We have wearers who lost the right arm not far below the elbow, and nothing we sell suits them. Please design a powered artificial forearm and hand that they can wear all day. We'd build about 60 a year. The elbow is their own and must stay free: straight to at least 115 degrees, and 30 N m when it's forced against either end. Our reference limb ends 107 mm past the elbow axis and is up to 97 x 90 mm thick; the upper arm is about 80 mm across. To match the other arm, elbow axis to fingertips should be 440 mm, give or take 15. Keep the whole thing to 1,400 g.

They want to grip a 2 kg object and carry a 15 kg bag on hooked fingers with the arm hanging. Each fingertip should press with at least 10 N, and the hand should close within 1.5 seconds. If the power goes, it mustn't drop what it holds, but the other hand must be able to open it. Fingers get knocked, and should give way before they break. The palm has to turn from up to down and stay put against 2 N m; doing that with the other hand is fine. Control is by two muscle signals, plus a second way that uses a body movement, for long steady jobs. Run it from a 7.4 V battery inside, charged from a medical adapter to IEC 60601-1.

It will see sweat, dust and rain drops, but no swimming. Whatever touches the skin of the forearm must come out for washing, and when the limb changes shape we want to refit that part and keep the rest. We have the usual orthopaedic workshop with lathes, mills, ovens, sewing and laminating, and suppliers for casting, moulding, printing in plastic and metal, sheet work, gears, heat treatment, plating, foam and electronics.

---

**What the short limb and the bag ask for**

The limb reaches 107 mm past the elbow. If it alone had to stop the elbow, 30 N m would put about 280 N on its end (30 / 0.107). The bag pulls 150 N along the arm, or 37.5 N on each of four fingers. Five digits must also hold without power.

**Design decisions**

1. **Holding on to a short limb.** A socket that grips above the elbow bones is lighter, but it hangs 150 N on the skin there and has no hard stop. I use two free side hinges and a cuff strapped round the back of the upper arm. Should the cuff slip, a 25 mm strap over the shoulder holds it; two of the cuff's screws clamp it to the outside.

2. **Stopping the elbow in metal.** A sector of 7075 on each forearm bar runs in a cut-out of the upper bar's head and allows 130 degrees. If one hinge takes all 30 N m, the force at 16 mm radius is 1,875 N. The flat flanks meet over 6 x 3.1 mm, which gives 101 MPa. The upper bars are 4 mm 7075, because their joggle bends and twists. The forearm bars are nearly straight, 20 x 4 mm, and see 30,000 / 265 = 113 MPa against a yield of about 190, so 5052 is enough.

3. **Refitting without a new arm.** A single laminated socket would be scrapped at each refit. I split it in three: a 1.4 mm silicone liner, a 1.6 mm rigid cup and a 2 mm shell. Only liner and cup follow the wearer's scan. Every cup has the same oval rim and two screw feet, so it fits every shell. The liner snaps in with one stud and two buttons and pulls out for washing; the electrodes stay in the cup.

4. **Keeping sweat from the electrics.** A bulkhead 115.5 mm from the elbow closes the limb's room, which has two drains. The electrode leads cross it in grommets. Battery and power board lie beyond it under a gasketed hatch, and both circuit boards are still to be varnished.

5. **One motor or five.** One 10 mm motor shared by four fingers would leave about 3 N at each tip. A larger one in the forearm would need tendons through the turning wrist. So each digit has its own 10 mm gearmotor in line with a worm. It reaches 53 mm behind the knuckle, which fits the palm.

6. **Holding without power.** A spur or bevel stage runs backward and would need five brakes that bear the whole load; a worm needs only light ones. A single-start worm with a 4.8 degree lead locks itself while friction exceeds about 0.077 (tan 4.83° x cos 25°). A finger gets 42 x 25 = 1,050:1. The motor's 4.6 mN m at stall and an estimated 31% efficiency give 1.5 N m. The tip curls as the finger closes, so its effective lever is estimated at up to 117 mm, which leaves 12.8 N. The thumb has a 50:1 gearhead and 1.8 N m.

7. **Giving way to a knock.** A locked worm can't yield, so a hard knock would break its wheel's teeth. The bronze wheel therefore sits on its hub through a tolerance ring that slips at 4.5 N m, or about 38 N at a fingertip and 87 N at the thumb's. The bag needs some 2.6 N m a finger (37.5 N at about 70 mm), so it doesn't slip. At slip the worm thrusts with 4.5 / 0.010 = 450 N, and its ball bearings bear 640 N at rest. The other hand opens the digits through the same ring, or a 2 mm key winds the worm.

8. **Curling a finger from one drive.** A crossed link from the worm box turns the outer segment as the knuckle bends. Two 7075 plates carry each finger; nylon covers close it and keep the link on its pin.

9. **Turning the palm.** A sixth motor would add mass to an arm that is already too heavy. A hollow spigot turns by hand in an acetal bush. A disc spring clamps it with 580 N on two acetal faces of about 12 mm mean radius; at a friction of 0.17 that holds 2.4 N m. A pin stops it after 290 degrees, which saves the wires. The thumb also swings by hand, through 80 degrees, in a split bronze sleeve.

10. **The second way to steer the grip.** A pull wire can't drive the fingers directly, because the worms lock. Instead it turns a sprung reel with an angle sensor, and the motors follow it. Bending the elbow winds 21.6 mm x 2.27 rad = 49 mm onto the hinge's drum. Tensing both muscles hands the grip over to the wire.

**Making sixty a year**

- Shell, cup, collars and covers: sintered PA12. Sixty a year don't repay moulds, and the process allows undercuts, bosses and a bulkhead in one piece. Mating faces get about 0.3 mm of room.
- Liner: silicone cast in sintered forms made from the scan.
- Bars, palm plates, finger plates, spines and links: laser-cut sheet. Holes for pairs of pressed pins are reamed through the clamped pieces, which then stay a set.
- Worm boxes, palm frame and outer segments: milled 7075.
- Wrist ring, housing, spigot and bush, hinge bushes and caps, bearing caps and reel: turned.
- Worms: 420 stainless, turned, hardened, ground and polished. Wheels: bronze, hobbed by radial feed so that the teeth wrap the worm.
- Bought: gearmotors with encoders, thrust bearings, electrodes, battery, tolerance rings, springs, switch, straps and screws.

**Wires across a turning wrist**

- The power cable (3.4 mm) and the signal cable (2.6 mm) pass side by side through the spigot's 8 mm liner.
- Five motors at 0.8 A make 4 A, which sets the fuse. The main switch cuts all drives, and the worms must then hold, for which they still lack their brakes.
- While the adapter is plugged in, an interlock cuts off hand and electrodes.
- The pull wire is steel rope to a screw coupler on the forearm, then braided cord, which bears the sharp bends at the wrist.

**Assembly and service**

1. Fill each worm box from the front with bush, bearings, worm and cap, and from the rear with its motor.
2. Pin each finger's hub, plates and outer segment together, and pin them to the box; add guard, link, covers and pads.
3. Build the hand on palm plate and frame: reel, four finger modules, back covers, control board, thumb, and the palm cover last.
4. Stack the wrist, set its friction and lock the two nuts.
5. Glue the wrist ring into the shell, fix the hand with four radial screws and close the collar over them.
6. Fit the cup with its electrodes, the liner, battery and hatch, then the hinges, cuff and straps.
7. For service, the hand comes off without disturbing the socket. With the palm cover off, each of the three outer fingers comes out by one plug and two screws; for the index the thumb comes off too.

**Check against the brief**

- Mass, 1,400 g: missed. The estimate is 1,627 g, of which the forearm with socket and battery is 658 g. Worm brakes will add to it. Shell and worm boxes must be lightened as far as strength allows; would you accept the rest?
- Elbow to fingertips: met, 446 mm (278 + 70 + 49 + 49) against 425 to 455.
- Limb and upper arm: met in size. The liner is about 97 x 90 mm inside, like the reference limb, and the strap's soft side pads stand 79 mm apart for an arm of about 80. Comfort is to be tried on a wearer.
- Elbow bend, 115 degrees: missed. The hinges allow 130, but with a limb in it the shell's rim ends the bend sooner. The rim must be cut back and the elbow stops widened, so that metal and not skin ends the bend, beyond 115. The hoop round the cup lets the rim go back only some 20 mm; whether that is enough must be tried on a limb.
- 30 N m on the stops: to be tested. The foot of the upper bar's flank is estimated at 420 MPa, against a yield of 503.
- 15 kg bag: not shown yet. Shared evenly, it puts 2.6 N m on each finger, whose ring slips at 4.5, but the jolts of walking can free the worms until they have their brakes. The cuff's grip on the arm is to be tested. If it slips, arm and bag would fall, so a shoulder strap holds the cuff. It then bears 166 N (150 + 1.627 x 9.81), and is to be tested too.
- 2 kg grip: to be tested. The thumb's pinch is limited to 26 N; two faces at a friction of 0.5 hold 26 N against 20.
- 10 N at the tips: 12.8 N calculated without the drag of the worm's brake, which may take 1.6 N at most, or the hand closes too slowly; to be tested with the brake and the real efficiency.
- Closing in 1.5 s: 1.3 s at 12,000 rpm (90 degrees at 69 deg/s), to be tested under load and with the worm's brake, which slows the motor. If 12,000 rpm is its speed without load, 1.5 s leaves the brake 12.8 x (1 - 60 / 68.6) = 1.6 N at the tip.
- Holding without power, and opening by hand: the first missed, the second to be tested. Vibration can free a worm, because greased bronze lies not far above the locking limit. Each worm needs a light friction brake too; its drag lowers the force at the tips and slows the hand, so whether a brake that light holds the load has to be worked out.
- Knocked fingers: missed in part; the rest is to be tested. Backward, an open finger gives way by only 8 degrees; then it stands on a metal stop and bears an estimated 140 N at its tip. That stop must move back, and spine, plates and covers must be cut back to clear the worm box; how far their strength allows has to be worked out. If four fingers slip together, a 3 mm palm plate would see an estimated 485 MPa, close to yield. So it is 4 mm thick: 485 x (3/4)² = 273 MPa.
- Palm turn: met, 290 degrees against the 180 from up to down. Holding 2 N m: set to 2.4, to be tested.
- Two ways of control: to be tested. The sensors for both are there, but the software isn't written yet, and the wire only steers the motors. With a flat battery there is no new grip.
- All-day wear: to be tested. The logic's 60 mA alone would last about 19 hours on 1,150 mAh (1,150 / 60); grips and electrodes come on top.
- 7.4 V supply: met. The charging input is laid out for an IEC 60601-1 adapter; compliance is to be tested.
- Washing: missed in part. The liner comes out, but the electrodes touch the skin too and stay in the cup, where they can only be wiped. They must unclip for washing too, with a sealed plug in each lead; how the cup then holds and seals them has to be worked out.
- Refit: met with a new liner and cup for a limb that shrinks, missed for one that swells. At its thickest the liner has only 0.2 mm of room at each side of the shell (48.7 - 2 - 46.5). The shell must be widened there and the hinges, which stand only 0.4 mm outside it, set further apart; how much swelling should they allow for?
- Sweat, dust and drops: to be tested. The arm isn't waterproof, and the hand has few seals.
- Sixty a year: open. The socket needs no steel tool, but the hours for each arm, with its five worm drives (300 a year), have to be worked out.

**The elbow can still pinch and a grip still creep open**

The model that follows doesn't have these changes yet: a rim cut back with wider elbow stops, worm brakes, fingers that give way further backward, electrodes that unclip, room for a limb that swells, and a lighter shell and worm boxes. All of them hold up its release, and what then remains above 1,400 g and the swelling to allow for await your answer.

design.py (build123d, millimetres) builds the pieces and their assembly, and ends with product, the parts list, where each made piece names the folder of its shop programs. Its other words: bodies: what moves as one, the first standing still; joins: how the copies of a body hold; joints: a tree, each at 0 in the pose drawn; stops: copies that meet at the end of a range; loops: pins that close a linkage; couples: gears, screws, belts and cables; springs: their two ends; cables: drawn only; order: each copy with the way it comes from, and how far; show: about six seconds of the product at work; stands: false if it is held, hung or bolted down; mounted: what a wall, door or bench holds; slings: cloth or cord fast to two bodies; carries: the load of its use; yearly: how many are made in a year; spec: the ratings, loads, sizes and flows of such a product; drives: what moves each axis; tools: tool points with their payload; tolerances: datums, sizes and fits that matter, by piece. Part 1 of 4:

FILE: design.py
"""Bionic below-elbow prosthesis, right side: triceps cuff, two side hinges, silicone socket in a rigid shell
friction wrist, and a hand whose five digits each have a gearmotor and a self-locking worm."""

import math
from collections import namedtuple
from functools import cache

from build123d import *


CUT = Mode.SUBTRACT
KEEP = Mode.INTERSECT
X, Y, Z = Vector(1, 0, 0), Vector(0, 1, 0), Vector(0, 0, 1)
PITCHES = {2: 0.4, 2.5: 0.45, 3: 0.5, 4: 0.7, 5: 0.8}  # ISO coarse threads
CLEAR = {2: 2.2, 2.5: 2.7, 3: 3.4, 4: 4.5}  # clearance holes
TIGHT = 0.02  # holes for dowels take the undersize reamer
SEAM = 0.3  # room round a sintered piece


def polar(radius, angle):
    return radius * math.cos(math.radians(angle)), radius * math.sin(math.radians(angle))


# A hole: its mouth, its way in, diameter and depth. tap: length of thread; sink: diameter of a 90 degree countersink.
Bore = namedtuple("Bore", "at way d depth tap ream sink blind", defaults=(0, False, 0, False))

# ---------------------------------------------------------------- pose
ELBOW_HEIGHT = 58.6
PITCH = 4.2
ROLL = 40
BAR_LEAN = 4  # hinge bars against the wrist axis
WRIST_X, WRIST_Y = 278, 22  # palm plate, from the elbow axis
WRIST_TURN = 26
ELBOW_RANGE, WRIST_RANGE, FINGER_RANGE, SWING_RANGE = 130, 145, 90, 80
THUMB_OPEN, THUMB_SHUT = -15, 45
FINGER_GIVE = 8  # an open finger can be knocked back so far before it meets its stop

# ---------------------------------------------------------------- cuff (x along the bars, z along the elbow axis)
CUFF_MID = -125
CUFF_LENGTH, CUFF_WALL, CUFF_TOP = 95, 2.5, 10
CUFF_HALF, CUFF_CORNER, CUFF_STRAIGHT = 48.5, 38, -9  # inside of the plates
PLATE_LENGTH, PLATE_T, PLATE_TOP, PLATE_WRAP, PLATE_CORNER = 106, 1, 19, 45, 8
RIVET_HOLE = 4.1
CUFF_SCREWS = (-41, 0, 41)
LOW_RIVETS, LOW_RIVET_ANGLE, LOW_RIVET_GRIP = (-30, 30), 32, 4
CUFF_GROOVES = (3, 56)  # degrees round the corner
ANCHOR = (-84, -15, 58)  # where the pull wire is made fast
NIPPLE_D, NIPPLE_LENGTH = 3, 4
PAD_LENGTH, PAD_T, PAD_LEG = 86, 5, 0.2
STRAP_X, STRAP_WIDTH, STRAP_T, STRAP_TOP, STRAP_END = -138, 75, 2, 21, -8.5
POST_D, POST_HEAD, POST_HEAD_T, SIDE_PAD_T, SIDE_PAD_TOP = 6, 11, 1, 3, 13
PLATE_WINDOW = (22, 14, 38)  # under the cuff: half its length, and degrees round the corner
SHOULDER_WIDTH, SHOULDER_T, SHOULDER_END, SHOULDER_TOP, SHOULDER_BEND, SHOULDER_DROP = 25, 2, 12, -205, 50, 72  # shoulder strap

# ---------------------------------------------------------------- elbow hinges
UPPER_T, UPPER_Z, UPPER_END = 4, 51.3, -172
UPPER_JOGGLE = (-45, 20, 20)  # where it starts, its angle and the radius of its bends
UPPER_HEAD, UPPER_HALF, UPPER_WAIST, UPPER_NECK = 19, 8.5, 10.5, (-2.5, 18)
UPPER_SLOT, UPPER_WEB = 8, 6.5  # between the screws
BUTTON_X, BUTTON_HOLE, BUTTON_SINK = -76, 5, 7  # for the liner's brim
FORE_T, FORE_Z, FORE_SEAT, FORE_HALF, FORE_END = 4, 56.2, 54, 10, 134
FORE_JOGGLE = (26.5, 6, 4)
FORE_HEAD, FORE_NECK, FORE_CHIN = 19, 13, 15
BAR_HOLE_X, BAR_HOLE_PITCH, BAR_HOLES, BAR_HOLE_D = 44.5, 7.2, 12, 4  # every fourth takes a screw
STOP_ROOT, STOP_T, STOP_ANGLE, STOP_HALF, STOP_DOWEL_ANGLE, STOP_FILLET = 10.5, 4, -75, 32, 20, 2.5
PIVOT_D, PIVOT_JOURNAL, PIVOT_FLANGE, PIVOT_FLANGE_T = 6, 7.92, 16, 1.5
BUSH_D, BUSH_BORE, BUSH_FLANGE, BUSH_FLANGE_T = 10, 8, 16, 0.8
WASHER_D, WASHER_HOLE, WASHER_T, END_PLAY = 20, 8.3, 0.5, 0.2
CAP_D, CAP_T, CAP_SINK, CAP_CROWN, CAP_STEP = 27, 3, 2, 18, 0.5
HOUSING_T, HOUSING_FRONT, HOUSING_DRUM, HOUSING_LIP, HOUSING_CHAMFER = 8.5, 17, 21.3, 2.8, 0.8
HOUSING_SCREW_R, HOUSING_SCREW_ANGLES = 18, (148, 200, 252)
WIRE_Y, WIRE_HOLE = -22.5, 2
ADJUSTER_THREAD, ADJUSTER_RELIEF = 5, (3.9, 2)
ADJUSTER_D, ADJUSTER_LENGTH, ADJUSTER_STUD, SHEATH_D, SHEATH_DEPTH = 12, 29, 7, 4.5, 18

# ---------------------------------------------------------------- forearm; rows: x, underside, top, half width
SHELL_ROWS = [(-36, -46, 53.5, 48.3), (-1, -48, 55.5, 48.7), (34, -48, 57, 48.7), (69, -44, 58, 47.5), (104, -38, 58.4, 45.3),
              (139, -31, 58.3, 42.5), (174, -25, 57.8, 39.5), (210, -18, 57, 36.5), (246, -12.2, 56.2, 34)]
SHELL_WALL = 2
SHELL_TRIM = [(-60, -70), (-32, -70), (-32, 14, 30), (-20, 33, 24), (0, 41, 40), (27, 57, 20), (33, 75), (-60, 75)]
SOCKET_ROWS = [(-106, -38, 41.5, 37), (-72, -39.5, 47, 40.5), (-38, -41.5, 50.5, 44.8), (-4, -45, 53, 46.5), (26, -45.7, 54.4, 46.5),
               (50, -40.5, 49.5, 41), (72, -31.5, 40.5, 34), (90, -21.5, 30.5, 25.5), (102, -12.5, 21.5, 17), (108, -3.5, 12.5, 8)]
SOCKET_WALL = 1.4
CUP_WALL, STUD_NECK, STUD_HEAD, LIMB_Y = 1.6, 8, 9.5, 4.5
CUP_RIM, CUP_OVAL, HOOP_WIDTH, HOOP_SHOULDER = (43, 52), (48.2, 45), 4, 2  # every cup has this rim: its ends and half axes
CUP_SCREW_YS, CUP_FOOT, CUP_FOOT_T = (LIMB_Y - 14, LIMB_Y + 14), 9, 3
BULKHEAD_X, BULKHEAD_T, DRAIN_D, DRAIN_ANGLES = 115.5, 1.6, 3, (205, 320)
GROMMETS, GROMMET_HOLE, ELECTRODE_LEAD = {"back electrode": (-17, 21), "palm electrode": (28, -21)}, 4, 1  # y and z
SOCKET_RIM = [(-130, -70), (-70, -70), (-70, -27, 12), (-93, -16, 9), (-93, 4, 8), (-85, 13, 8), (-100, 60), (-130, 60)]
SOCKET_TAB = [(-61, -38.8, 8.5, 6), (-63, -48, 7.5, 5), (-66, -60, 5.5, 4), (-68, -67, 3, 2.5)]  # pull tab: x, y, half length, half width
ELECTRODE = (27, 18, 10)
ELECTRODE_AT, ELECTRODE_TILT, ELECTRODE_LEG, ELECTRODE_PLAY, ELECTRODE_COLLAR = (75.8, 5.6, 30), 23, 4, 0.2, 6
LINER_WINDOW, GAIN_X, GAIN_HOLE = (-14, 17, -9.5, 9.5), -6, 5  # the gain adjusters point at that hole of the forearm bars
SWITCH_AT, SWITCH_PANEL, SWITCH_SEAT, SWITCH_FLATS, SWITCH_NUT_T = (125, 59.2, 4), 5, 19, 14, 2
GUIDE_AT, GUIDE_SIZE, GUIDE_SCREWS = (150, -11, 40), (16, 20, 8), (-6.2, 6.2)
CAGE_AT, CAGE_LEAN, CAGE_SIZE, CAGE_SCREWS = (200, -3.3, 36), 7, (35, 15, 9), [(-12, 3.8), (12, 3.8)]
CAGE_WINDOW, CAGE_CHAMFER, CAGE_WAY, CAGE_BORE = (15, 6), 0.8, (-1.2, 5), 4
PULL_WIRE, COUPLER_D, COUPLER_LENGTH = 0.6, 3, 10
GUIDE_BORE, GUIDE_MOUTH = 3.6, 5
KEY_ANGLE, KEY_WIDTH = 94, 9  # round the wrist, from the thumb toward the back
CHARGE_AT, CHARGE_SCREWS, JACK_X = (199, -27, 20), (-16.5, 14), -3
LAMP_AT, LAMP_PITCH = (4.5, 5.5), 1.27
VENT_AT, VENT_ANGLE, VENT_R, VENT_HOLE, VENT_D, VENT_T = (196, 18), -25, 38.3, 3, 8, 0.3  # the beeper's sound port
HATCH_AT, HATCH_SIZE, HATCH_WINDOW, HATCH_SCREWS = (186, 19.5, -23.5), (86, 47), (64, 40.6), (-38.5, 38.5)
GASKET, GASKET_T, GASKET_REBATE = (69.6, 46.2), 1.5, 1  # squeezed by a third when the hatch seats
BATTERY, BATTERY_SINK, BATTERY_PLAY, SWELLING, BATTERY_PAD_T = (52, 36, 9), 5.5, 0.5, 2.2, 3
LEAD_NOTCH = (4.5, 7)  # in the power board, for the battery's lead
VOLTS, MOTOR_AMPS, PAYLOAD = 7.4, 0.8, 2
POWER_BOARD, POWER_HOLE, POWER_HOLES = (63, 36), 2.4, [(x, y) for x in (-28.8, 28.8) for y in (-13, 13)]
POWER_PLUGS = {"battery": (-18, -9.5), "switch": (-17.4, 9.9), "charger": (8, -13.1), "wrist power": (20, -4), "wrist signals": (20, 5.5),
               "back electrode": (-5, 14), "palm electrode": (-4, -14), "lamp": (20, 13.5)}
BOARD_T = 1.6

# ---------------------------------------------------------------- wrist (z along its axis, 0 at the palm plate)
RING_D, RING_Z, RING_BAND, RING_SPIGOT, RING_DEPTH, RING_BORE, RING_HOLE = 68, -32, 3, 63.5, 12, 60.7, 41
RIM_D, RIM_TOP, WRIST_SCREW_Z, WRIST_SCREW_ANGLES = 50, -20.7, -24.5, (45, 135, 215, 325)  # uneven, so that the hand fits one way only
WRIST_FLANGE, WRIST_FLANGE_T, WRIST_BACK, WRIST_HUB = 44, 8.5, -30, 27
WRIST_BUSH_D, WRIST_BUSH_LENGTH, WRIST_BUSH_FLANGE_T = 22, 19, 1.5
SPIGOT_D, SPIGOT_BORE, SPIGOT_FLANGE, SPIGOT_FLANGE_T, SPIGOT_PILOT = 18, 10.1, 35, 6, 14
SPIGOT_THREAD, SPIGOT_PITCH, SPIGOT_FLATS, SPIGOT_END, SPIGOT_SCREW = 16, 1, 14, -42, 9.5
SEAL_Z, SEAL_ROOT, SEAL_CORD, SEAL_GROOVE = -11, 15.55, 1.5, 2
FRICTION_D, FRICTION_HOLE, FRICTION_T, FRICTION_SINK = 31, 18.5, 1.5, 0.5
STOP_WASHER_T, STOP_TAB_R, WRIST_STOP_R, FLATS_PLAY = 2, 19.9, 18.5, 0.04
DISC_SPRING, DISC_FITTED, NUT_T = (31.5, 16.3, 0.8, 1.85), 1.35, 3  # DIN 2093 C 31.5: outside, bore, thickness and free height; 580 N as fitted
LINER_PLAY, LEAD_BUSH = 0.1, (4, 3)
# rows: x, ulnar side, thumb side, palm, back, corner radii (back-thumb, back-ulnar, palm-ulnar, palm-thumb)
COLLAR_ROWS = [(-28.5, -31.5, 31.5, -30.5, 30.5, (29, 29, 29, 29)), (-20, -39, 38.5, -28, 28.3, (20, 22, 23, 20)),
               (-10, -44, 43, -24.6, 25.3, (9, 13, 16, 9)), (-0.2, -45.7, 44.2, -22.7, 23.7, (3, 9, 13, 3))]
COLLAR_WALL, COLLAR_END_WALL, COLLAR_SCREW_X, COLLAR_SCREW_Y, COLLAR_SEAT = 1.8, 1.2, -15, 27, 23
FERRULE_AT, FERRULE_WAY, FERRULE_D, FERRULE_LENGTH = (-20, 0.7, 38), (15, 5, -1), 5, 16
HORN_D, HORN_END = 6, (-5.3, 7.5, 22)  # the guide that leads the wire into the collar
FERRULE_TAIL, FERRULE_BORE, HORN_LINER = (3.6, 4), 1.5, 2
SENSOR_AT, SENSOR_SIZE, SENSOR_SCREWS, SENSOR_EYE, SENSOR_LEAD = (29.5, 10.5), (20, 9.5), [(-7.5, -7.5), (7.5, 7.5)], 4, (11, 18.5)  # y and z on the palm plate
REEL_D, REEL_CORE, REEL_GROOVE, REEL_FLANGE_T, REEL_HUB, REEL_BEARING, REEL_PLAY = 15.8, 12, 1.3, 0.8, 6, 3, 0.1
REEL_SLIT, KNOT_R, KNOT_HOLE, CORD_HOLE, CORD_WAY, CORD_ANGLE, LINER_SEAT = 0.5, 4.2, 1.6, 0.8, 1.2, 20, 1.2
POWER_SPRING, HOOK_ANGLE, HOOK_SLOT = (2.5, 0.15, 15), -35, (2, 0.8)  # the strip's width, thickness and turns as fitted
MAGNET, ENCODER, ENCODER_SINK, AIR_GAP = (4, 2), (8, 3), 1.8, 0.6

# ---------------------------------------------------------------- palm (x to the fingers, y to the thumb, z out of the back)
PALM_ROWS = [(3, -46, 44.5, -23, 24, (2.5, 9, 13, 2.5)), (17, -46.6, 44.5, -24, 24.5, (2.5, 9, 13, 2.5)), (31, -46.8, 44.5, -21.5, 24.7, (2.5, 9, 13, 2.5)),
             (45, -46.6, 44.5, -17.8, 24.6, (2.5, 9, 13, 2.5)), (60, -46.2, 44.5, -16, 24.2, (2.5, 9, 12, 2.5))]
PALM_PLATE_T, COVER_WALL, BAND_END = 4, 1.6, 21
PALM_WINDOWS = [(17, 38, -18, -4), (-38, -17, -17, -4), (-41, -30, 1, 17)]
SIDE_Y, SIDE_T = 41.5, 3
KNUCKLES = {"index": (70, 31), "middle": (70, 9), "ring": (68, -13), "little": (64, -35)}
KNUCKLE_Z = 0.5
FRAME_BOTTOM, FRAME_RIB, FRAME_TOP, FRAME_NOTCH = -1, 5, 19, (6.5, 32, 3.2)
FRAME_FRONT = [(47.3, -42, 1), (47.3, -25, 3.2), (51.3, -19, 2), (51.3, -2, 3.2), (53.3, 2, 2), (53.3, 35.5, 3.2), (55.3, 38.5, 1)]
PLATE_SCREWS = [(y, z) for y in (-24, 18.5) for z in (7.5, 15.5)]
SIDE_SCREWS = [(10, 5.5), (26, 11.5), (52.5, 14)]
SIDE_COVER_SCREW = (54.5, -6.5)
BAND_SCREW, BAND_TAB_END, BAND_TAB_HALF = (19, -2), 28, 14
BACK_SCREWS = [(43, -24), (42, -2), (45, 20)]
PALM_SCREWS, PALM_SEAM = [(7.8, -24), (7.8, 19), (47.7, -2)], 15.2
SURROUND_RIB = [(9.5, -22.5), (17, -23), (31, -20.6), (45, -17), (45, -14), (29, -14), (27, -17), (9.5, -17)]  # along the seam: x and z
BOARD_SPAN, BOARD_GAP = (14.5, 39.5, -41, 14), 4  # it ends short of the screws that hold the fingers
HAND_PLUGS = {"index": (17.8, 8.5), "middle": (36.2, -1.3), "ring": (17.8, -25.8), "little": (17.8, -35.7), "thumb": (36.2, 8.5),
              "wrist power": (20.3, -13), "wrist signals": (17.8, -1), "sensor": (25.8, 3.3)}
BOARD_HOLES = [(24.2, -2), (36.2, -9.3), (28.6, -37.7)]

# ---------------------------------------------------------------- digit drive (origin on the knuckle, y to the back, z along the pin)
MODULE, TEETH, WORM_PITCH_D, PRESSURE_ANGLE, BACKLASH = 0.8, 25, 9.5, 25, 0.08
WORM_Y = (WORM_PITCH_D + MODULE * TEETH) / 2
HELIX = math.degrees(math.asin(MODULE / WORM_PITCH_D))
LEAD = math.pi * MODULE / math.cos(math.radians(HELIX))
WORM_HALF, WORM_END, WORM_PLAY, HEX, HEX_DEPTH = 5, 12.5, 0.04, 2, 3
THRUST, THRUST_WASHER, THRUST_SEAT = (4, 9, 4), 1.2, 1.5  # thrust ball bearing F4-9M: 640 N at rest
WORM_BUSH = (4, 6, 3)
CAP_THREAD, CAP_PITCH, CAP_PIN_R = 12, 0.5, 3.9
MOTOR_STALL, MOTOR_RPM, GEARHEADS, EFFICIENCY = 0.0046, 12000, {"finger": 42, "thumb": 50}, 0.31  # N m; efficiency of bridge, gearhead, bushes and worm
MOTOR_D, MOTOR_LENGTH, MOTOR_FACE, MOTOR_NOSE, MOTOR_FLAT, MOTOR_SCREW = 10, 40, -13, 6.5, 4.5, -17.3
BOX_HALF, BOX_TOP, BOX_FOOT, BOX_CHEEK, BOX_HEEL, BOX_HEEL_T, BOX_BEVEL = 6.8, 21.6, 1.5, -4.5, -27.2, 6, 3.5
BOX_FRONT, BOX_REAR = WORM_END, MOTOR_FACE - MOTOR_NOSE
BOX_SLOT, BOX_SLOT_REAR, BOX_ROOF, LEAD_IN = 4.15, -11.8, 7.9, 0.4
BOX_POCKET_HALF, BOX_POCKET_STEPS = 2.8, [(9.3, 9.3), (7.3, 10.2)]  # half the length of each step, and its roof
BOX_SCREW, BOX_SCREW_X, BOX_SCREW_ZS = 3, -21.5, (3.6, -3.6)
WHEEL_D, WHEEL_HALF, WHEEL_PLAY, WHEEL_BORE, WHEEL_HUB, WHEEL_PIN_R, SLIP_TORQUE = 22.2, 2.5, 0.05, 13.5, 12, 3.75, 4.5  # N m
GUARD_R, GUARD_ROOM, GUARD_HALF, GUARD_SCREW, GUARD_SEAT, GUARD_SLIT = 12.8, 11.4, 5.3, -14, -2, -5.5
KNUCKLE_PIN, LINK_PIN, RUNNING = 3, 2, 0.05

# ---------------------------------------------------------------- fingers
MIDDLE = (49, 17.5)  # middle joint
LINK_ANCHOR, CRANK = (5.5, 3.4), (4.6, -4.7)
LINK_LENGTH = math.dist(LINK_ANCHOR, (MIDDLE[0] + CRANK[0], MIDDLE[1] + CRANK[1]))
LINK_Z, LINK_T, LINK_EYE, LINK_HALF, CRANK_BOSS = 5.6, 1.5, 2.4, 1.9, 2.3
FORK_LOW, FORK_HIGH, FORK_TOP = LINK_Z - RUNNING, LINK_Z + LINK_T + RUNNING, 8.4  # the link lies in a fork of the worm box
FORK_CENTRE, FORK_R, FORK_EAR = (10.6, 2), 8, [(*LINK_ANCHOR, 2.8), (4, 9, 2.5), (-0.5, 5.5, 2.5)]  # its slot and its outer ear
FINGER_PLATE_T, HUB_R, EYE_R = 1.5, 7.6, 3.8
LUG_R, LUG_REACH, LUG_GAP = 3, (9, 5), 0.02  # the lugs that stop a digit on the roof of its box
FINGER_HALF, FINGER_EDGE, FINGER_ROOM, CHEEK_R = 9.6, 2.5, 8.6, 11
FINGER_SCREWS, FINGER_SCREW_SEAT = [(20, 17), (35.5, 19.8)], 7.5
SEGMENT_HALF, SEGMENT_HUB = 2.4, 10
SEGMENT_WINDOWS = [(13.5, 1, 4), (29, -2.5, 4)]  # x, y, radius
TIP_HALF, TIP_SCREW, TIP_SCREW_SEAT = 8.5, (20.5, -1.5), 6
TIP_THREAD, TIP_BOSS = 2, 4
FINGER_BEND, FINGER_PAD = (31, -3.5), (38.5, -13, -70)  # the pad: its base, and the way it points
THUMB_BEND, THUMB_PAD = (28, 3.5), (42.5, 12, 28)
THUMB_PINS, THUMB_SCREW = [(17, 1.5), (22.5, 2)], (29, 3.4)
PAD_D, PAD_STRAIGHT, TANG_HALF, TANG_LENGTH = 16, 8, 3, 10

# ---------------------------------------------------------------- thumb swing
THUMB_AT, THUMB_TILT = (48.2, 31, -39.1), 25
BRACKET_R, BRACKET_FACE, BRACKET_T, BRACKET_TONGUE, BRACKET_END = 9.5, -27.5, 5, 4, -16.6
SHAFT_D, SHAFT_BORE, SHAFT_LAND, SWING_STOP_R, SWING_STOP_HEIGHT = 13, 10.5, 1.2, 8.5, 2.5
CIRCLIP_GROOVE, CIRCLIP_WIDTH, CIRCLIP_T = 12.4, 1.1, 1  # DIN 471, 13 x 1
SLEEVE_FACE, SLEEVE_T, SLEEVE_EAR, SLEEVE_SCREW, SLEEVE_SLIT, SLEEVE_LUG, CLAMP_Z = -32.7, 11, 11, 8.3, 2.6, 5.5, 11.5
# rows: x, half width, palm side, back, corner radii at the back and at the palm side
THUMB_HOUSING_ROWS = [(-32.5, 11.5, -6.5, 26.3, 11, 3), (-19.5, 11.5, -6.8, 26.3, 11, 3), (-6.5, 11.5, -6.5, 26.1, 11, 3),
                      (5, 11, -4, 25.2, 10.5, 3), (14.2, 9.2, 3, 23.2, 7.5, 3)]
THUMB_HOUSING_SCREW = (-18.5, -0.5)

# ---------------------------------------------------------------- frames
ARM = Pos(0, 0, ELBOW_HEIGHT) * Rot(0, PITCH, 0) * Rot(ROLL, 0, 0)
BAR = ARM * Rot(0, 0, BAR_LEAN)
HINGES = [BAR, BAR * Rot(180, 0, 0)]
CUFF_SIDES = [BAR * Pos(CUFF_MID, 0, 0), BAR * Pos(CUFF_MID, 0, 0) * Rot(0, 180, 0)]
HAND = ARM * Pos(WRIST_X, WRIST_Y, 0) * Rot(WRIST_TURN, 0, 0)
ALONG_X = Plane.YZ.location
WRIST = HAND * ALONG_X
FINGERS = {name: HAND * Pos(x, y, KNUCKLE_Z) * Rot(90, 0, 0) for name, (x, y) in KNUCKLES.items()}
THUMB_IN_HAND = Pos(*THUMB_AT) * Rot(0, THUMB_TILT, 0) * Rot(90, 0, 0)
CARRIER = HAND * THUMB_IN_HAND
THUMB = CARRIER * Rot(0, 0, -THUMB_SHUT)
DRIVES = {**FINGERS, "thumb": CARRIER}
DIGITS = {**FINGERS, "thumb": THUMB}


# ================================================================ sketches and features
def outline(*corners):
    """A face through corners (x, y), or (x, y, radius) where they are rounded."""
    points, turns = [Vector(c[0], c[1]) for c in corners], []
    for k, corner in enumerate(corners):
        p = points[k]
        if len(corner) == 2:
            turns.append((p, None, p))
            continue
        a, b = (points[k - 1] - p).normalized(), (points[(k + 1) % len(points)] - p).normalized()
        half, r = math.acos(a.dot(b)) / 2, corner[2]
        turns.append((p + a * (r / math.tan(half)), p + (a + b).normalized() * (r / math.sin(half) - r), p + b * (r / math.tan(half))))
    return joined(turns)


def belt(*discs):
    """A face bounded by a taut line, anticlockwise round discs (x, y, radius); it passes inside those of negative radius."""
    spans = []
    for (x0, y0, r0), (x1, y1, r1) in zip(discs, discs[1:] + discs[:1]):
        spans.append(math.degrees(math.atan2(y1 - y0, x1 - x0) - math.asin((r1 - r0) / math.hypot(x1 - x0, y1 - y0))) - 90)
    turns = []
    for (x, y, r), came, goes in zip(discs, spans[-1:] + spans, spans):
        swept = (goes - came) % 360 if r > 0 else -((came - goes) % 360)
        start, mid, end = (Vector(x, y) + Vector(polar(r, came + swept * f)) for f in (0, 0.5, 1))
        turns.append((start, mid if r else None, end))
    return joined(turns)


def joined(turns):
    edges = []
    for (start, mid, end), after in zip(turns, turns[1:] + turns[:1]):
        if mid is not None:
            edges.append(Edge.make_three_point_arc(start, mid, end))
        if (after[0] - end).length > 1e-6:
            edges.append(Edge.make_line(end, after[0]))
    return Face(Wire(edges))


def rect(x0, x1, y0, y1, r=0):
    return outline(*[(x, y, r) if r else (x, y) for x, y in ((x0, y0), (x1, y0), (x1, y1), (x0, y1))])


def disc(x, y, r):
    return Face(Wire.make_circle(r, Plane((x, y, 0))))


def slab(face, low, high, mode=Mode.ADD, on=Plane.XY):
    """Extrudes a sketch from low to high above a plane."""
    return extrude(on.offset(low) * face, high - low, dir=on.z_dir, mode=mode)


def block(x0, x1, y0, y1, z0, z1, mode=Mode.ADD):
    return slab(rect(x0, x1, y0, y1), z0, z1, mode)


def rod(at, way, d, length, mode=Mode.ADD):
    with Locations(Plane(at, z_dir=way)):
        return Cylinder(d / 2, length, align=(Align.CENTER, Align.CENTER, Align.MIN), mode=mode)


def turned(profile, mode=Mode.ADD):
    """Revolves corners (diameter, z) about z."""
    return revolve(Plane.XZ * outline(*[(c[0] / 2, *c[1:]) for c in profile]), Axis.Z, mode=mode)


def drill(bores):
    for b in bores:
        if b.tap:
            rod(b.at, b.way, b.d, b.tap, CUT)
        if b.depth > b.tap:
            rod(b.at, b.way, b.d - PITCHES[b.d] if b.tap else b.d, b.depth, CUT)
        if b.sink:
            with Locations(Plane(b.at, z_dir=b.way)):
                Cone(b.sink / 2, b.d / 2, (b.sink - b.d) / 2, align=(Align.CENTER, Align.CENTER, Align.MIN), mode=CUT)


def through(points, top, d, depth, **kind):
    """Holes straight down from z = top."""
    return [Bore((x, y, top), -Z, d, depth, **kind) for x, y in points]


def even(rows, count=24):
    """Rows at even steps, on curves that pass through the given ones and never overshoot them."""
    steps = [math.hypot(b[0] - a[0], max(abs(v - u) for u, v in zip(a[1:], b[1:]))) for a, b in zip(rows, rows[1:])]
    rates = [[(v - u) / h for u, v in zip(a, b)] for a, b, h in zip(rows, rows[1:], steps)]
    slopes = [rates[0], *([2 * p * q / (p + q) if p * q > 0 else 0 for p, q in zip(a, b)] for a, b in zip(rates, rates[1:])), rates[-1]]
    out = []
    for i in range(count):
        s, k = i * sum(steps) / (count - 1), 0
        while k < len(steps) - 1 and s > steps[k]:
            s, k = s - steps[k], k + 1
        t, h = s / steps[k], steps[k]
        out.append([(1 + 2 * t) * (1 - t) ** 2 * a + t * (1 - t) ** 2 * h * p + t * t * (3 - 2 * t) * b + t * t * (t - 1) * h * q
                    for a, b, p, q in zip(rows[k], rows[k + 1], slopes[k], slopes[k + 1])])
    return out


def oval_body(rows, wall=0):
    """A loft through the ellipses of rows, less a wall."""
    return Solid.make_loft([Wire([Edge.make_ellipse((y1 - y0) / 2 - wall, half - wall, Plane((x, (y0 + y1) / 2, 0), x_dir=-Y, z_dir=X))])
                            for x, y0, y1, half in rows])


def palm_section(y0, y1, z0, z1, radii, wall=0):
    corners = ((y1 - wall, z1 - wall), (y0 + wall, z1 - wall), (y0 + wall, z0 + wall), (y1 - wall, z0 + wall))
    return outline(*[(*c, r - wall) for c, r in zip(corners, radii)])


def boxy_body(rows, wall=0):
    """A loft through the rounded sections of rows, less a wall."""
    return Solid.make_loft([(Plane.YZ.offset(x) * palm_section(*row, wall)).outer_wire() for x, *row in rows])


def sector(r0, r1, start, end):
    """A part of a ring, between two angles."""
    middle = (start + end) / 2
    return joined([tuple(Vector(polar(r1, a)) for a in (start, middle, end)), tuple(Vector(polar(r0, a)) for a in (end, middle, start))])


def cam_outline(r0, r1, start, end):
    """A disc of radius r1, cut down to r0 between two angles."""
    middle = (start + end) / 2
    return joined([tuple(Vector(polar(r0, a)) for a in (start, middle, end)), tuple(Vector(polar(r1, a)) for a in (end, middle + 180, start))])


def stop_angle(travel, pin, radius):
    """Half the opening in which a pin at that radius can travel so far."""
    return travel / 2 + math.degrees(math.asin(pin / 2 / radius))


SIDE_VIEW = Plane.XZ  # x and z of the piece; heights run toward -y
END_VIEW = Plane.YZ


# ================================================================ cuff
def cuff_band(inner, outer, top):
    """The U of the cuff across the arm, between two offsets from the inside of its plates."""
    back = CUFF_STRAIGHT - CUFF_CORNER
    u = lambda t: [(top, CUFF_HALF + t), (back - t, CUFF_HALF + t, CUFF_CORNER + t), (back - t, -CUFF_HALF - t, CUFF_CORNER + t), (top, -CUFF_HALF - t)]
    return outline(*u(outer), *u(inner)[::-1])


CORNER_AXIS = Vector(0, CUFF_STRAIGHT, CUFF_HALF - CUFF_CORNER)


def round_corner(x, angle, offset):
    """A point on the cuff's corner, and the way out there."""
    out = Vector(0, -math.sin(math.radians(angle)), math.cos(math.radians(angle)))
    return CORNER_AXIS + X * x + out * (CUFF_CORNER + offset), out


def cuff_holes(offset, depth):
    low = [round_corner(x, LOW_RIVET_ANGLE, offset) for x in LOW_RIVETS]
    return through([(x, 0) for x in CUFF_SCREWS], CUFF_HALF + offset, CLEAR[4], depth) + [Bore(at, -out, RIVET_HOLE, depth) for at, out in low]


def make_cuff():
    outside, half = PLATE_T + CUFF_WALL, CUFF_LENGTH / 2
    with BuildPart() as cuff:
        slab(cuff_band(PLATE_T, outside, CUFF_TOP), -half, half, on=END_VIEW)
        # the back is thicker by the thickness of the plates, so that the pad lies even
        free_back = CUFF_STRAIGHT - CUFF_CORNER * math.sin(math.radians(PLATE_WRAP + 4))
        slab(cuff_band(0, PLATE_T + 1, CUFF_TOP) & rect(-70, free_back, -60, 60), -half, half, on=END_VIEW)
        block(-half - 1, half + 1, -60, CUFF_TOP + 1, -60, 0, CUT)
        for angle in CUFF_GROOVES:
            rod(round_corner(-half, angle, outside + 1.2)[0], X, 4, CUFF_LENGTH, CUT)
        for x in LOW_RIVETS:
            at, out = round_corner(x, LOW_RIVET_ANGLE, LOW_RIVET_GRIP - 0.15)
            rod(at, -out, 8.5, 2)
        drill(cuff_holes(outside + 1, outside + 2))
        mirror(about=Plane.XY)
        # eye for the pull wire
        x, y, z = ANCHOR[0] - CUFF_MID, ANCHOR[1], ANCHOR[2]
        slab(outline((y - 5, z - 7.5), (y + 5, z - 6.5), (y + 3, z + 3, 2.5), (y - 3, z + 3, 2.5)), x - 5, x + 4, on=END_VIEW)
        rod((x - 5, y, z), X, 1.8, 9, CUT)
        rod((x - 5, y, z), X, 3.4, 4, CUT)
    return cuff.part


def cuff_plate_plan(bottom):
    half = PLATE_LENGTH / 2
    return outline((-half, bottom), (half, bottom), (half, PLATE_TOP, PLATE_CORNER), (-half, PLATE_TOP, PLATE_CORNER))


def make_cuff_plate():
    half = PLATE_LENGTH / 2
    with BuildPart() as plate:
        slab(cuff_plate_plan(CUFF_STRAIGHT), CUFF_HALF, CUFF_HALF + PLATE_T)
        slab(Pos(CORNER_AXIS.Y, CORNER_AXIS.Z) * sector(CUFF_CORNER, CUFF_CORNER + PLATE_T, 90, 90 + PLATE_WRAP), -half, half, on=END_VIEW)
        drill(cuff_holes(PLATE_T, PLATE_T + 0.5))
        length, start, end = PLATE_WINDOW
        slab(Pos(CORNER_AXIS.Y, CORNER_AXIS.Z) * sector(CUFF_CORNER - 1, CUFF_CORNER + 2, 90 + start, 90 + end), -length, length, CUT, on=END_VIEW)
    return plate.part


def make_cuff_pad():
    with BuildPart() as pad:
        slab(cuff_band(-PAD_T, 0, CUFF_STRAIGHT + PAD_LEG), -PAD_LENGTH / 2, PAD_LENGTH / 2, on=END_VIEW)
    return pad.part


STRAP_Z = CUFF_HALF - UPPER_T


def make_strap(top, posts):
    """One half of the hook-and-loop strap across the front of the arm. It comes off its two posts to be washed."""
    z, t, end = STRAP_Z, STRAP_T, STRAP_END
    with BuildPart() as strap:
        slab(outline((end, z), (top, z, 5), (top, 8 - z), (top - t, 8 - z), (top - t, z - t, 5 - t), (end, z - t)), -STRAP_WIDTH / 2, STRAP_WIDTH / 2, on=END_VIEW)
        drill(through([(x, 0) for x in posts], z, POST_D + 0.1, t))
    return strap.part


STRAP_POSTS = [CUFF_MID + x - STRAP_X for x in CUFF_SCREWS[:2]]
SIDE_PAD_HOLES = through([(x, 0) for x in STRAP_POSTS], SIDE_PAD_T, POST_HEAD + 0.5, SIDE_PAD_T)


def side_pad_plan():
    return rect(-STRAP_WIDTH / 2, STRAP_WIDTH / 2, STRAP_END, SIDE_PAD_TOP, 3)


def make_side_pad():
    """Lines the strap; the heads of the posts lie sunk in it."""
    with BuildPart() as pad:
        slab(side_pad_plan(), 0, SIDE_PAD_T)
        drill(SIDE_PAD_HOLES)
    return pad.part


def make_shoulder_strap():
    """Holds the cuff should it slip. It is drawn as far as the top of the shoulder; from there it runs across the back, under the other arm and back to its buckle."""
    t, end, top, r = SHOULDER_T, SHOULDER_END, SHOULDER_TOP, SHOULDER_BEND
    with BuildPart() as strap:
        slab(outline((end, 0), (end, t), (top, t, r + t), (top, -SHOULDER_DROP), (top + t, -SHOULDER_DROP), (top + t, 0, r)), -SHOULDER_WIDTH / 2, SHOULDER_WIDTH / 2, on=SIDE_VIEW)
        drill(through([(x, 0) for x in CUFF_SCREWS[:2]], t, CLEAR[4], t))
    return strap.part


# ================================================================ elbow hinges
def joggled(plan, t, start, angle, r, high, low):
    """A bar of that outline whose underside steps down from high to low, away from the pivot, in two bends of inside radius r."""
    way = math.copysign(1, start)
    run, shift = (high - low) / math.tan(math.radians(angle)), t * math.tan(math.radians(angle / 2))
    a, b = start, start + way * run
    side = outline((-way * 40, high), (a, high, r), (b, low, r + t), (way * 200, low),
                   (way * 200, low + t), (b + way * shift, low + t, r), (a + way * shift, high + t, r + t), (-way * 40, high + t))
    slab(side, -40, 40, on=SIDE_VIEW)
    slab(plan, low - 1, high + t + 1, KEEP)


def rounded_flanks(face):
    """Rounds the two corners that lie nearest the pivot."""
    return face.fillet_2d(STOP_FILLET, face.vertices().sort_by_distance((0, 0, 0))[:2])


def upper_bar_plan():
    """Its head is cut down where the stop travels."""
    end, half, waist, (low, high) = UPPER_END, UPPER_HALF, UPPER_WAIST, UPPER_NECK
    arm = outline((end, -half, 5), (-48, -half, 15), (-37, low, 15), (-20.5, low, 6), (-16, -9.5), (0, 0), (0, high), (-40, high, 15), (-61, waist, 20),
                  (BUTTON_X, waist, 40), (-100, half, 40), (end, half, 5))
    head = cam_outline(STOP_ROOT - 0.5, UPPER_HEAD, STOP_ANGLE - STOP_HALF, STOP_ANGLE + STOP_HALF + ELBOW_RANGE)
    return (arm + rounded_flanks(head)).faces()[0]


def upper_bar_slots():
    r = UPPER_SLOT / 2
    return [belt((CUFF_MID + a + UPPER_WEB + r, 0, r), (CUFF_MID + b - UPPER_WEB - r, 0, r)) for a, b in zip(CUFF_SCREWS, CUFF_SCREWS[1:])]


UPPER_BAR_HOLES = (through([(0, 0)], UPPER_Z + UPPER_T, BUSH_D, UPPER_T, ream=True) + through([(CUFF_MID + x, 0) for x in CUFF_SCREWS], CUFF_HALF, 4, UPPER_T, tap=UPPER_T)
                   + through([(BUTTON_X, 0)], CUFF_HALF, BUTTON_HOLE, UPPER_T, sink=BUTTON_SINK))


def make_outer_upper_bar():
    """30 N m on one hinge alone bend and twist its joggle with 250 MPa, half of what 7075 bears."""
    with BuildPart() as bar:
        joggled(upper_bar_plan(), UPPER_T, *UPPER_JOGGLE, UPPER_Z, STRAP_Z)
        for slot in upper_bar_slots():
            slab(slot, STRAP_Z, CUFF_HALF, CUT)
        drill(UPPER_BAR_HOLES)
    return bar.part


def make_inner_upper_bar():
    with BuildPart() as bar:
        add(make_outer_upper_bar())
        mirror(about=Plane.XY, mode=Mode.REPLACE)
    return bar.part


def forearm_bar_plan(head):
    half, neck = FORE_HALF, FORE_NECK
    return outline((FORE_END, -half, 7), (FORE_END, half, 7), (neck, half, 2), (6, FORE_HEAD, 6), (-head, FORE_HEAD, 16),
                   (-head, -head, head - 1), (FORE_CHIN, -head, 3), (FORE_CHIN, -half, 2))


BAR_HOLE_XS = [BAR_HOLE_X + k * BAR_HOLE_PITCH for k in range(BAR_HOLES)]
BAR_SCREW_XS = BAR_HOLE_XS[3::4]
STOP_R = (STOP_ROOT + UPPER_HEAD) / 2
STOP_AT, STOP_DOWELS = polar(STOP_R, STOP_ANGLE), [polar(STOP_R, STOP_ANGLE + side * STOP_DOWEL_ANGLE) for side in (1, -1)]
HOUSING_SCREWS = [polar(HOUSING_SCREW_R, a) for a in HOUSING_SCREW_ANGLES]
HOUSING_Z = FORE_Z + FORE_T
OUTER_HEAD = 22.5
BAR_DOWEL_HOLES = through(STOP_DOWELS, HOUSING_Z, 3 - TIGHT, FORE_T, ream=True)
INNER_BAR_HOLES = (through([(0, 0)], HOUSING_Z, PIVOT_D, FORE_T, ream=True) + through([STOP_AT], HOUSING_Z, 3, FORE_T, tap=FORE_T)
                   + [Bore((x, 0, FORE_SEAT + FORE_T + 1), -Z, CLEAR[4] if x in (*BAR_SCREW_XS, BAR_HOLE_XS[GAIN_HOLE]) else BAR_HOLE_D, FORE_T + 1) for x in BAR_HOLE_XS])
OUTER_BAR_HOLES = INNER_BAR_HOLES + through(HOUSING_SCREWS, HOUSING_Z, 3, FORE_T, tap=FORE_T)


def make_outer_forearm_bar():
    with BuildPart() as bar:
        joggled(forearm_bar_plan(OUTER_HEAD), FORE_T, *FORE_JOGGLE, FORE_Z, FORE_SEAT)
        drill(OUTER_BAR_HOLES + BAR_DOWEL_HOLES)
    return bar.part


def make_inner_forearm_bar():
    with BuildPart() as bar:
        joggled(forearm_bar_plan(FORE_HEAD), FORE_T, *FORE_JOGGLE, FORE_Z, FORE_SEAT)
        drill(INNER_BAR_HOLES + BAR_DOWEL_HOLES)
        mirror(about=Plane.XY, mode=Mode.REPLACE)
    return bar.part


STOP_HOLES = through([STOP_AT], STOP_T, 3.2, STOP_T)
STOP_DOWEL_HOLES = through(STOP_DOWELS, STOP_T, 3 - TIGHT, STOP_T, ream=True)


def elbow_stop_plan():
    return rounded_flanks(sector(STOP_ROOT, UPPER_HEAD, STOP_ANGLE - STOP_HALF, STOP_ANGLE + STOP_HALF))


def make_elbow_stop():
    """Its flanks meet those of the upper bar flat: 30 N m on one hinge alone presses them with 100 MPa. Two dowels take the shear;
    their holes are drilled and reamed while it is screwed to its forearm bar."""
    with BuildPart() as stop:
        slab(elbow_stop_plan(), 0, STOP_T)
        drill(STOP_HOLES + STOP_DOWEL_HOLES)
    return stop.part


PIVOT_Z = UPPER_Z - END_PLAY - WASHER_T - PIVOT_FLANGE_T
PIVOT_SHOULDER = FORE_Z - PIVOT_Z
PIVOT_LENGTH = PIVOT_SHOULDER + FORE_T - 0.3
PIVOT_OUTSIDE = [(PIVOT_D - 0.6, PIVOT_LENGTH), (PIVOT_D + 0.03, PIVOT_LENGTH - 0.5), (PIVOT_D + 0.03, PIVOT_SHOULDER), (PIVOT_JOURNAL, PIVOT_SHOULDER),
                 (PIVOT_JOURNAL, PIVOT_FLANGE_T), (PIVOT_FLANGE, PIVOT_FLANGE_T), (PIVOT_FLANGE, 0)]


def make_hinge_pivot():
    with BuildPart() as pivot:
        turned([(4, PIVOT_LENGTH), *PIVOT_OUTSIDE, (4, 0)])
    return pivot.part


BUSH_LENGTH = BUSH_FLANGE_T + UPPER_T - 0.1
BUSH_OUTSIDE = [(BUSH_D - 0.5, BUSH_LENGTH), (BUSH_D + 0.04, BUSH_LENGTH - 0.5), (BUSH_D + 0.04, BUSH_FLANGE_T), (BUSH_FLANGE, BUSH_FLANGE_T), (BUSH_FLANGE, 0)]


def make_hinge_bush():
    with BuildPart() as bush:
        turned([(BUSH_BORE, BUSH_LENGTH), *BUSH_OUTSIDE, (BUSH_BORE, 0)])
    return bush.part


def make_hinge_washer():
    with BuildPart() as washer:
        slab(disc(0, 0, WASHER_D / 2), 0, WASHER_T)
        Hole(WASHER_HOLE / 2)
    return washer.part


CAP_OUTSIDE = [(CAP_CROWN, CAP_T), (CAP_CROWN + 2 * CAP_STEP, CAP_T - CAP_STEP), (CAP_D - 2 * CAP_STEP, CAP_T - CAP_STEP), (CAP_D, CAP_T - 2 * CAP_STEP), (CAP_D, 0)]
CAP_HOLE = Bore((0, 0, CAP_T), -Z, CLEAR[4], CAP_T, sink=9)


def make_hinge_cap():
    with BuildPart() as cap:
        turned([(0, CAP_T), *CAP_OUTSIDE, (0, 0)])
        drill([CAP_HOLE])
    return cap.part


def housing_plan():
    return outline((HOUSING_FRONT, -27.5, 2), (HOUSING_FRONT, 9, 3), (7, 20, 8), (-25, 20, 4), (-25, -27.5, 25))


def housing_drum_plan():
    """What stands under the lip: the drum that the pull wire winds on as the elbow bends, and the lug for the adjuster."""
    r = HOUSING_DRUM
    return outline((25, -35), (25, r), (-r, r, r - 0.1), (-r, -r, r - 0.1), (5, -r, 3.2), (5, -35))


ADJUSTER_AT = (HOUSING_FRONT, WIRE_Y, HOUSING_T / 2)
HOUSING_HOLES = through([(0, 0)], HOUSING_T, CLEAR[4], HOUSING_T) + through(HOUSING_SCREWS, HOUSING_T, CLEAR[3], HOUSING_T)
HOUSING_SIDE_HOLES = [Bore(ADJUSTER_AT, -X, ADJUSTER_THREAD, 9.5, tap=8, blind=True), Bore(ADJUSTER_AT, -X, WIRE_HOLE, 17)]
STOP_SCREW_ROOM = Bore((*STOP_AT, 0), Z, CLEAR[3], 1, blind=True)
CAP_RECESS = CAP_D + 0.3


def make_hinge_housing():
    with BuildPart() as housing:
        slab(housing_drum_plan() & housing_plan(), 0, HOUSING_T - HOUSING_LIP)
        slab(housing_plan(), HOUSING_T - HOUSING_LIP, HOUSING_T)
        chamfer(housing.faces().sort_by(Axis.Z)[-1].edges(), HOUSING_CHAMFER)
        rod((0, 0, HOUSING_T), -Z, CAP_RECESS, CAP_SINK, CUT)
        drill([*HOUSING_HOLES, *HOUSING_SIDE_HOLES, STOP_SCREW_ROOM])
    return housing.part


ADJUSTER_OUTSIDE = [(ADJUSTER_THREAD - 1, ADJUSTER_STUD), (ADJUSTER_THREAD, ADJUSTER_STUD - 0.5), (ADJUSTER_THREAD, ADJUSTER_RELIEF[1]), ADJUSTER_RELIEF, (ADJUSTER_RELIEF[0], 0),
                    (ADJUSTER_D - 1, 0), (ADJUSTER_D, -0.5), (ADJUSTER_D, 2 - ADJUSTER_LENGTH), (ADJUSTER_D - 4, -ADJUSTER_LENGTH)]
SHEATH_SEAT = SHEATH_D + 0.2


def make_cable_adjuster():
    with BuildPart() as adjuster:
        turned([(WIRE_HOLE, ADJUSTER_STUD), *ADJUSTER_OUTSIDE, (WIRE_HOLE, -ADJUSTER_LENGTH)])
        rod((0, 0, -ADJUSTER_LENGTH), Z, SHEATH_SEAT, SHEATH_DEPTH, CUT)
    return adjuster.part


# ================================================================ forearm
def limb_shape(grow):
    """The outside of the liner, grown or shrunk by a wall."""
    return oval_body(even([(x + grow * max(0, (x - 50) / 58), y0, y1, half) for x, y0, y1, half in SOCKET_ROWS]), -grow)


STUD_AT = Vector(SOCKET_ROWS[-1][0], LIMB_Y, 0)
ELECTRODES = [Pos(ELECTRODE_AT[0], ELECTRODE_AT[1], 0) * Rot(turn, 0, 0) * Pos(0, 0, ELECTRODE_AT[2]) * Rot(0, ELECTRODE_TILT, 0) for turn in (0, 180)]
LEG_HEIGHT, LEG_D = 5.5, 3
CAGE = Pos(*CAGE_AT) * Rot(0, 0, CAGE_LEAN)
VENT = Plane((*VENT_AT, 0), z_dir=(0, *polar(1, VENT_ANGLE))).offset(VENT_R)


def hatch_rect(length, width, r):
    x, y, _ = HATCH_AT
    return rect(x - length / 2, x + length / 2, y - width / 2, y + width / 2, r)


def cage_pad(inset=0):
    """The flat seats of the coupler's cage and the charge block."""
    (_, y, z), side = CAGE_AT, CHARGE_AT[1] + inset
    return END_VIEW.offset(CHARGE_AT[0] - 21 + inset) * outline((side, 10 + inset, 2), (y + 10 - inset, 10 + inset), (y + 10 - inset, z - inset), (side, z - inset, 6 - inset))

def cup_oval(grow=0):
    return Face(Wire([Edge.make_ellipse(CUP_OVAL[0] + grow, CUP_OVAL[1] + grow, Plane((LIMB_Y, 0, 0)))]))


def make_cup():
    """The limb's end bears in it. It is sintered for each wearer, with a rim and two feet that fit every shell.
    The electrodes go in from inside, rest on their legs and are sealed in with silicone adhesive; they stay when the liner comes out."""
    length, width = (side / 2 + ELECTRODE_PLAY for side in ELECTRODE[:2])
    leg, leg_top, wall = LEG_D / 2 + ELECTRODE_PLAY, LEG_HEIGHT + LEG_D / 2, 1.1
    with BuildPart() as rim:
        slab(cup_oval(), *CUP_RIM, on=END_VIEW)
        chamfer(rim.edges().sort_by(Axis.X)[-1], 0.6)
    with BuildPart() as cup:
        add(limb_shape(CUP_WALL))
        block(-120, CUP_RIM[1] - 1, -70, 70, -70, 70, CUT)
        add(rim.part)
        for at in ELECTRODES:
            slab(rect(-length - wall, length + wall, -width - wall, width + wall, 3 + wall), -1, ELECTRODE_COLLAR, on=Plane(at))
            slab(rect(-length - ELECTRODE_LEG - wall, length + ELECTRODE_LEG + wall, -leg - wall, leg + wall), -1, leg_top + wall, on=Plane(at))
        for y in CUP_SCREW_YS:
            rod((BULKHEAD_X, y, 0), -X, CUP_FOOT, 16)
        add(limb_shape(0), mode=CUT)
        for at in ELECTRODES:
            slab(rect(-length, length, -width, width, 3), -2, ELECTRODE[2], CUT, on=Plane(at))
            slab(rect(-length - ELECTRODE_LEG, length + ELECTRODE_LEG, -leg, leg), -2, leg_top, CUT, on=Plane(at))
        rod(STUD_AT - X, X, STUD_NECK + SEAM, 5, CUT)
        drill([b for y in CUP_SCREW_YS for b in (Bore((BULKHEAD_X, y, 0), -X, CLEAR[3], CUP_FOOT_T), Bore((BULKHEAD_X - CUP_FOOT_T, y, 0), -X, 6.2, 14))])
    return cup.part


def make_shell():
    """A bulkhead parts the limb's room from that of the electrics; sweat and washing water run out through two drains at its foot."""
    ring_x, shoulder, across = SHELL_ROWS[-1][0], CUP_RIM[1], rect(-70, 70, -70, 70)
    cage_screws = [(CAGE * Pos(*p)).position for p in CAGE_SCREWS]
    with BuildPart() as room:
        add(oval_body(SHELL_ROWS, SHELL_WALL))
        for start, end in zip(BAR_SCREW_XS, BAR_SCREW_XS[1:]):  # the seats of the bars are hollow between their screws
            slab(Rot(0, 0, BAR_LEAN) * rect(start + 4.5, min(end - 4.5, BULKHEAD_X - 1), -FORE_HALF, FORE_HALF, 2), SHELL_WALL - FORE_SEAT, FORE_SEAT - SHELL_WALL)
        extrude(cage_pad(SHELL_WALL), 42 - 2 * SHELL_WALL, dir=X)
        # the hoop round the cup's rim, and its shoulder, notched where the electrodes pass
        slab(across - cup_oval(SEAM), shoulder - HOOP_WIDTH, shoulder, CUT, on=END_VIEW)
        for y0, y1 in ((-70, ELECTRODE_AT[1] - 12), (ELECTRODE_AT[1] + 12, 70)):
            slab(rect(y0, y1, -70, 70) - cup_oval(-HOOP_SHOULDER), shoulder, shoulder + SHELL_WALL, CUT, on=END_VIEW)
        slab(across, BULKHEAD_X, BULKHEAD_X + BULKHEAD_T, CUT, on=END_VIEW)
        for y in CUP_SCREW_YS:
            rod((BULKHEAD_X, y, 0), X, CUP_FOOT, 8, CUT)
        slab(hatch_rect(HATCH_SIZE[0] + 4, HATCH_SIZE[1] + 4, 6), -50, HATCH_AT[2] + 3, CUT)
        for x in HATCH_SCREWS:
            rod(Vector(HATCH_AT) + X * x, Z, 8, 6, CUT)
        for at in [Vector(GUIDE_AT) + Y * y for y in GUIDE_SCREWS] + cage_screws:
            rod(at, -Z, 7, 9, CUT)
        for x in CHARGE_SCREWS:
            rod(Vector(CHARGE_AT) + X * x, Y, 7, 9, CUT)
        rod(Vector(SWITCH_AT) - Y * SWITCH_PANEL, Y, SWITCH_SEAT - 0.4, 8, CUT)
        block(ring_x - RING_DEPTH - 2, ring_x + 1, -30, 70, -50, 50, CUT)
    with BuildPart() as shell:
        add(oval_body(SHELL_ROWS))
        # flat seats for the bars, the switch, the cable guide and the cage
        seat = Rot(0, 0, BAR_LEAN) * rect(BAR_HOLE_X - 3, FORE_END + 3, -FORE_HALF - 2, FORE_HALF + 2, 8)
        slab(seat, -FORE_SEAT, FORE_SEAT)
        rod(SWITCH_AT, -Y, SWITCH_SEAT, 4)
        x, y, z = GUIDE_AT
        slab(Pos(x, y) * rect(-GUIDE_SIZE[0] / 2, GUIDE_SIZE[0] / 2, -GUIDE_SIZE[1] / 2, GUIDE_SIZE[1] / 2, 4), 20, z)
        extrude(cage_pad(), 42, dir=X)
        add(room.part, mode=CUT)
        slab(outline(*SHELL_TRIM), -60, 60, CUT)
        rod((ring_x + 1, WRIST_Y, 0), -X, RING_SPIGOT + 0.5, RING_DEPTH + 4, CUT)
        half = KEY_WIDTH / 2 - SEAM / 2  # the key that clocks the wrist ring
        slab(Pos(WRIST_Y, 0) * Rot(0, 0, WRIST_TURN + KEY_ANGLE) * rect(RING_BORE / 2, RING_SPIGOT / 2 + 1, -half, half), ring_x - RING_DEPTH - 3, ring_x - SEAM, on=END_VIEW)
        slab(hexagon(SWITCH_FLATS + SEAM), -SWITCH_NUT_T, 1, CUT, on=Plane(SWITCH_AT, z_dir=Y))  # the switch's nut is bonded in from outside
        slab(hatch_rect(*HATCH_SIZE, 4), -50, HATCH_AT[2], CUT)
        slab(hatch_rect(GASKET[0] + 0.4, GASKET[1] + 0.4, 3), -50, HATCH_AT[2] + GASKET_REBATE, CUT)
        slab(hatch_rect(*HATCH_WINDOW, 1), -50, HATCH_AT[2] + 6, CUT)
        bores = [Bore(Vector(HATCH_AT) + X * x, Z, 4, 7) for x in HATCH_SCREWS]
        bores += [Bore((*polar(x, BAR_LEAN), side * FORE_SEAT), -Z * side, 5, 11) for x in BAR_SCREW_XS for side in (1, -1)]
        bores += [Bore(Vector(SWITCH_AT) + Y, -Y, 12 + SEAM, SWITCH_PANEL + 2)]
        bores += [Bore(at, -Z, 2.2, 9) for at in [Vector(GUIDE_AT) + Y * y for y in GUIDE_SCREWS] + cage_screws]
        bores += [Bore(Vector(CHARGE_AT) + X * x, Y, 2.2, 9) for x in CHARGE_SCREWS] + [Bore(Vector(CHARGE_AT) + X * JACK_X, Y, 9, 5)]
        bores += [Bore((BULKHEAD_X, y, 0), X, 4, 6.5) for y in CUP_SCREW_YS] + [Bore((BULKHEAD_X, *at), X, GROMMET_HOLE, BULKHEAD_T) for at in GROMMETS.values()]
        bores += [Bore(VENT.origin, VENT.z_dir, VENT_D + 2 * SEAM, 2), Bore(VENT.origin, -VENT.z_dir, VENT_HOLE, 3)]
        for out in (Vector(0, *polar(1, angle)) for angle in DRAIN_ANGLES):
            bores += [Bore(Vector(BULKHEAD_X - DRAIN_D / 2 + 0.2, LIMB_Y) + out * 36, out, DRAIN_D, 20)]
        bores += [Bore((at * Pos(GAIN_X, 0, ELECTRODE[2])).position, Plane(at).z_dir, BAR_HOLE_D, 20) for at in ELECTRODES]  # a 2 mm blade sets the gain while the arm is worn
        drill(bores)
    return shell.part


def liner_stud():
    """It snaps through the end of the cup."""
    neck = CUP_WALL + 0.1
    with BuildPart() as stud:
        turned([(0, -1), (STUD_NECK, -1), (STUD_NECK, neck), (STUD_HEAD, neck), (STUD_HEAD, neck + 0.8), (STUD_NECK - 2, neck + 4), (0, neck + 4)])
    return stud.part


def brim_button():
    """It snaps into the upper bar where bending stretches nothing, and pops out before it tears."""
    neck, head, cone = BUTTON_HOLE - 0.1, BUTTON_HOLE + 1.2, CUFF_HALF - (BUTTON_SINK - BUTTON_HOLE) / 2
    with BuildPart() as button:
        turned([(0, 36), (12, 36), (10, STRAP_Z), (neck, STRAP_Z), (neck, cone), (head, cone + (head - neck) / 2), (neck, CUFF_HALF - 0.05), (0, CUFF_HALF - 0.05)])
    return button.part


@cache
def socket_outside():
    """The liner before it is hollowed."""
    with BuildPart() as body:
        add(limb_shape(0))
        add(Solid.make_loft([Wire([Edge.make_ellipse(a, b, Plane((x, y, 0), x_dir=X, z_dir=-Y))]) for x, y, a, b in SOCKET_TAB]))
        for at in ELECTRODES:  # the windows are longer toward the end, so that the liner slides off the electrodes
            slab(rect(*LINER_WINDOW, 3), -4, 6, CUT, on=Plane(at))
        add(Plane(STUD_AT, z_dir=X) * liner_stud())
        for turn in (0, 180):
            add(Pos(*polar(BUTTON_X, BAR_LEAN)) * Rot(turn, 0, 0) * brim_button())
        slab(outline(*SOCKET_RIM), -60, 60, CUT)
    return body.part


def socket_room():
    """The shape of the limb."""
    return limb_shape(-SOCKET_WALL)


def make_socket():
    """A silicone liner with no metal or lead in it. Its brim goes with the upper arm, and slides at the back; a pull at its tab takes it out to be washed."""
    with BuildPart() as socket:
        add(socket_outside())
        add(socket_room(), mode=CUT)
    return socket.part


BATTERY_FLOOR, HATCH_SEAT = HATCH_AT[2] - BATTERY_SINK, HATCH_AT[2] - 6
CRADLE_TOP = BATTERY_FLOOR + BATTERY[2] + SWELLING
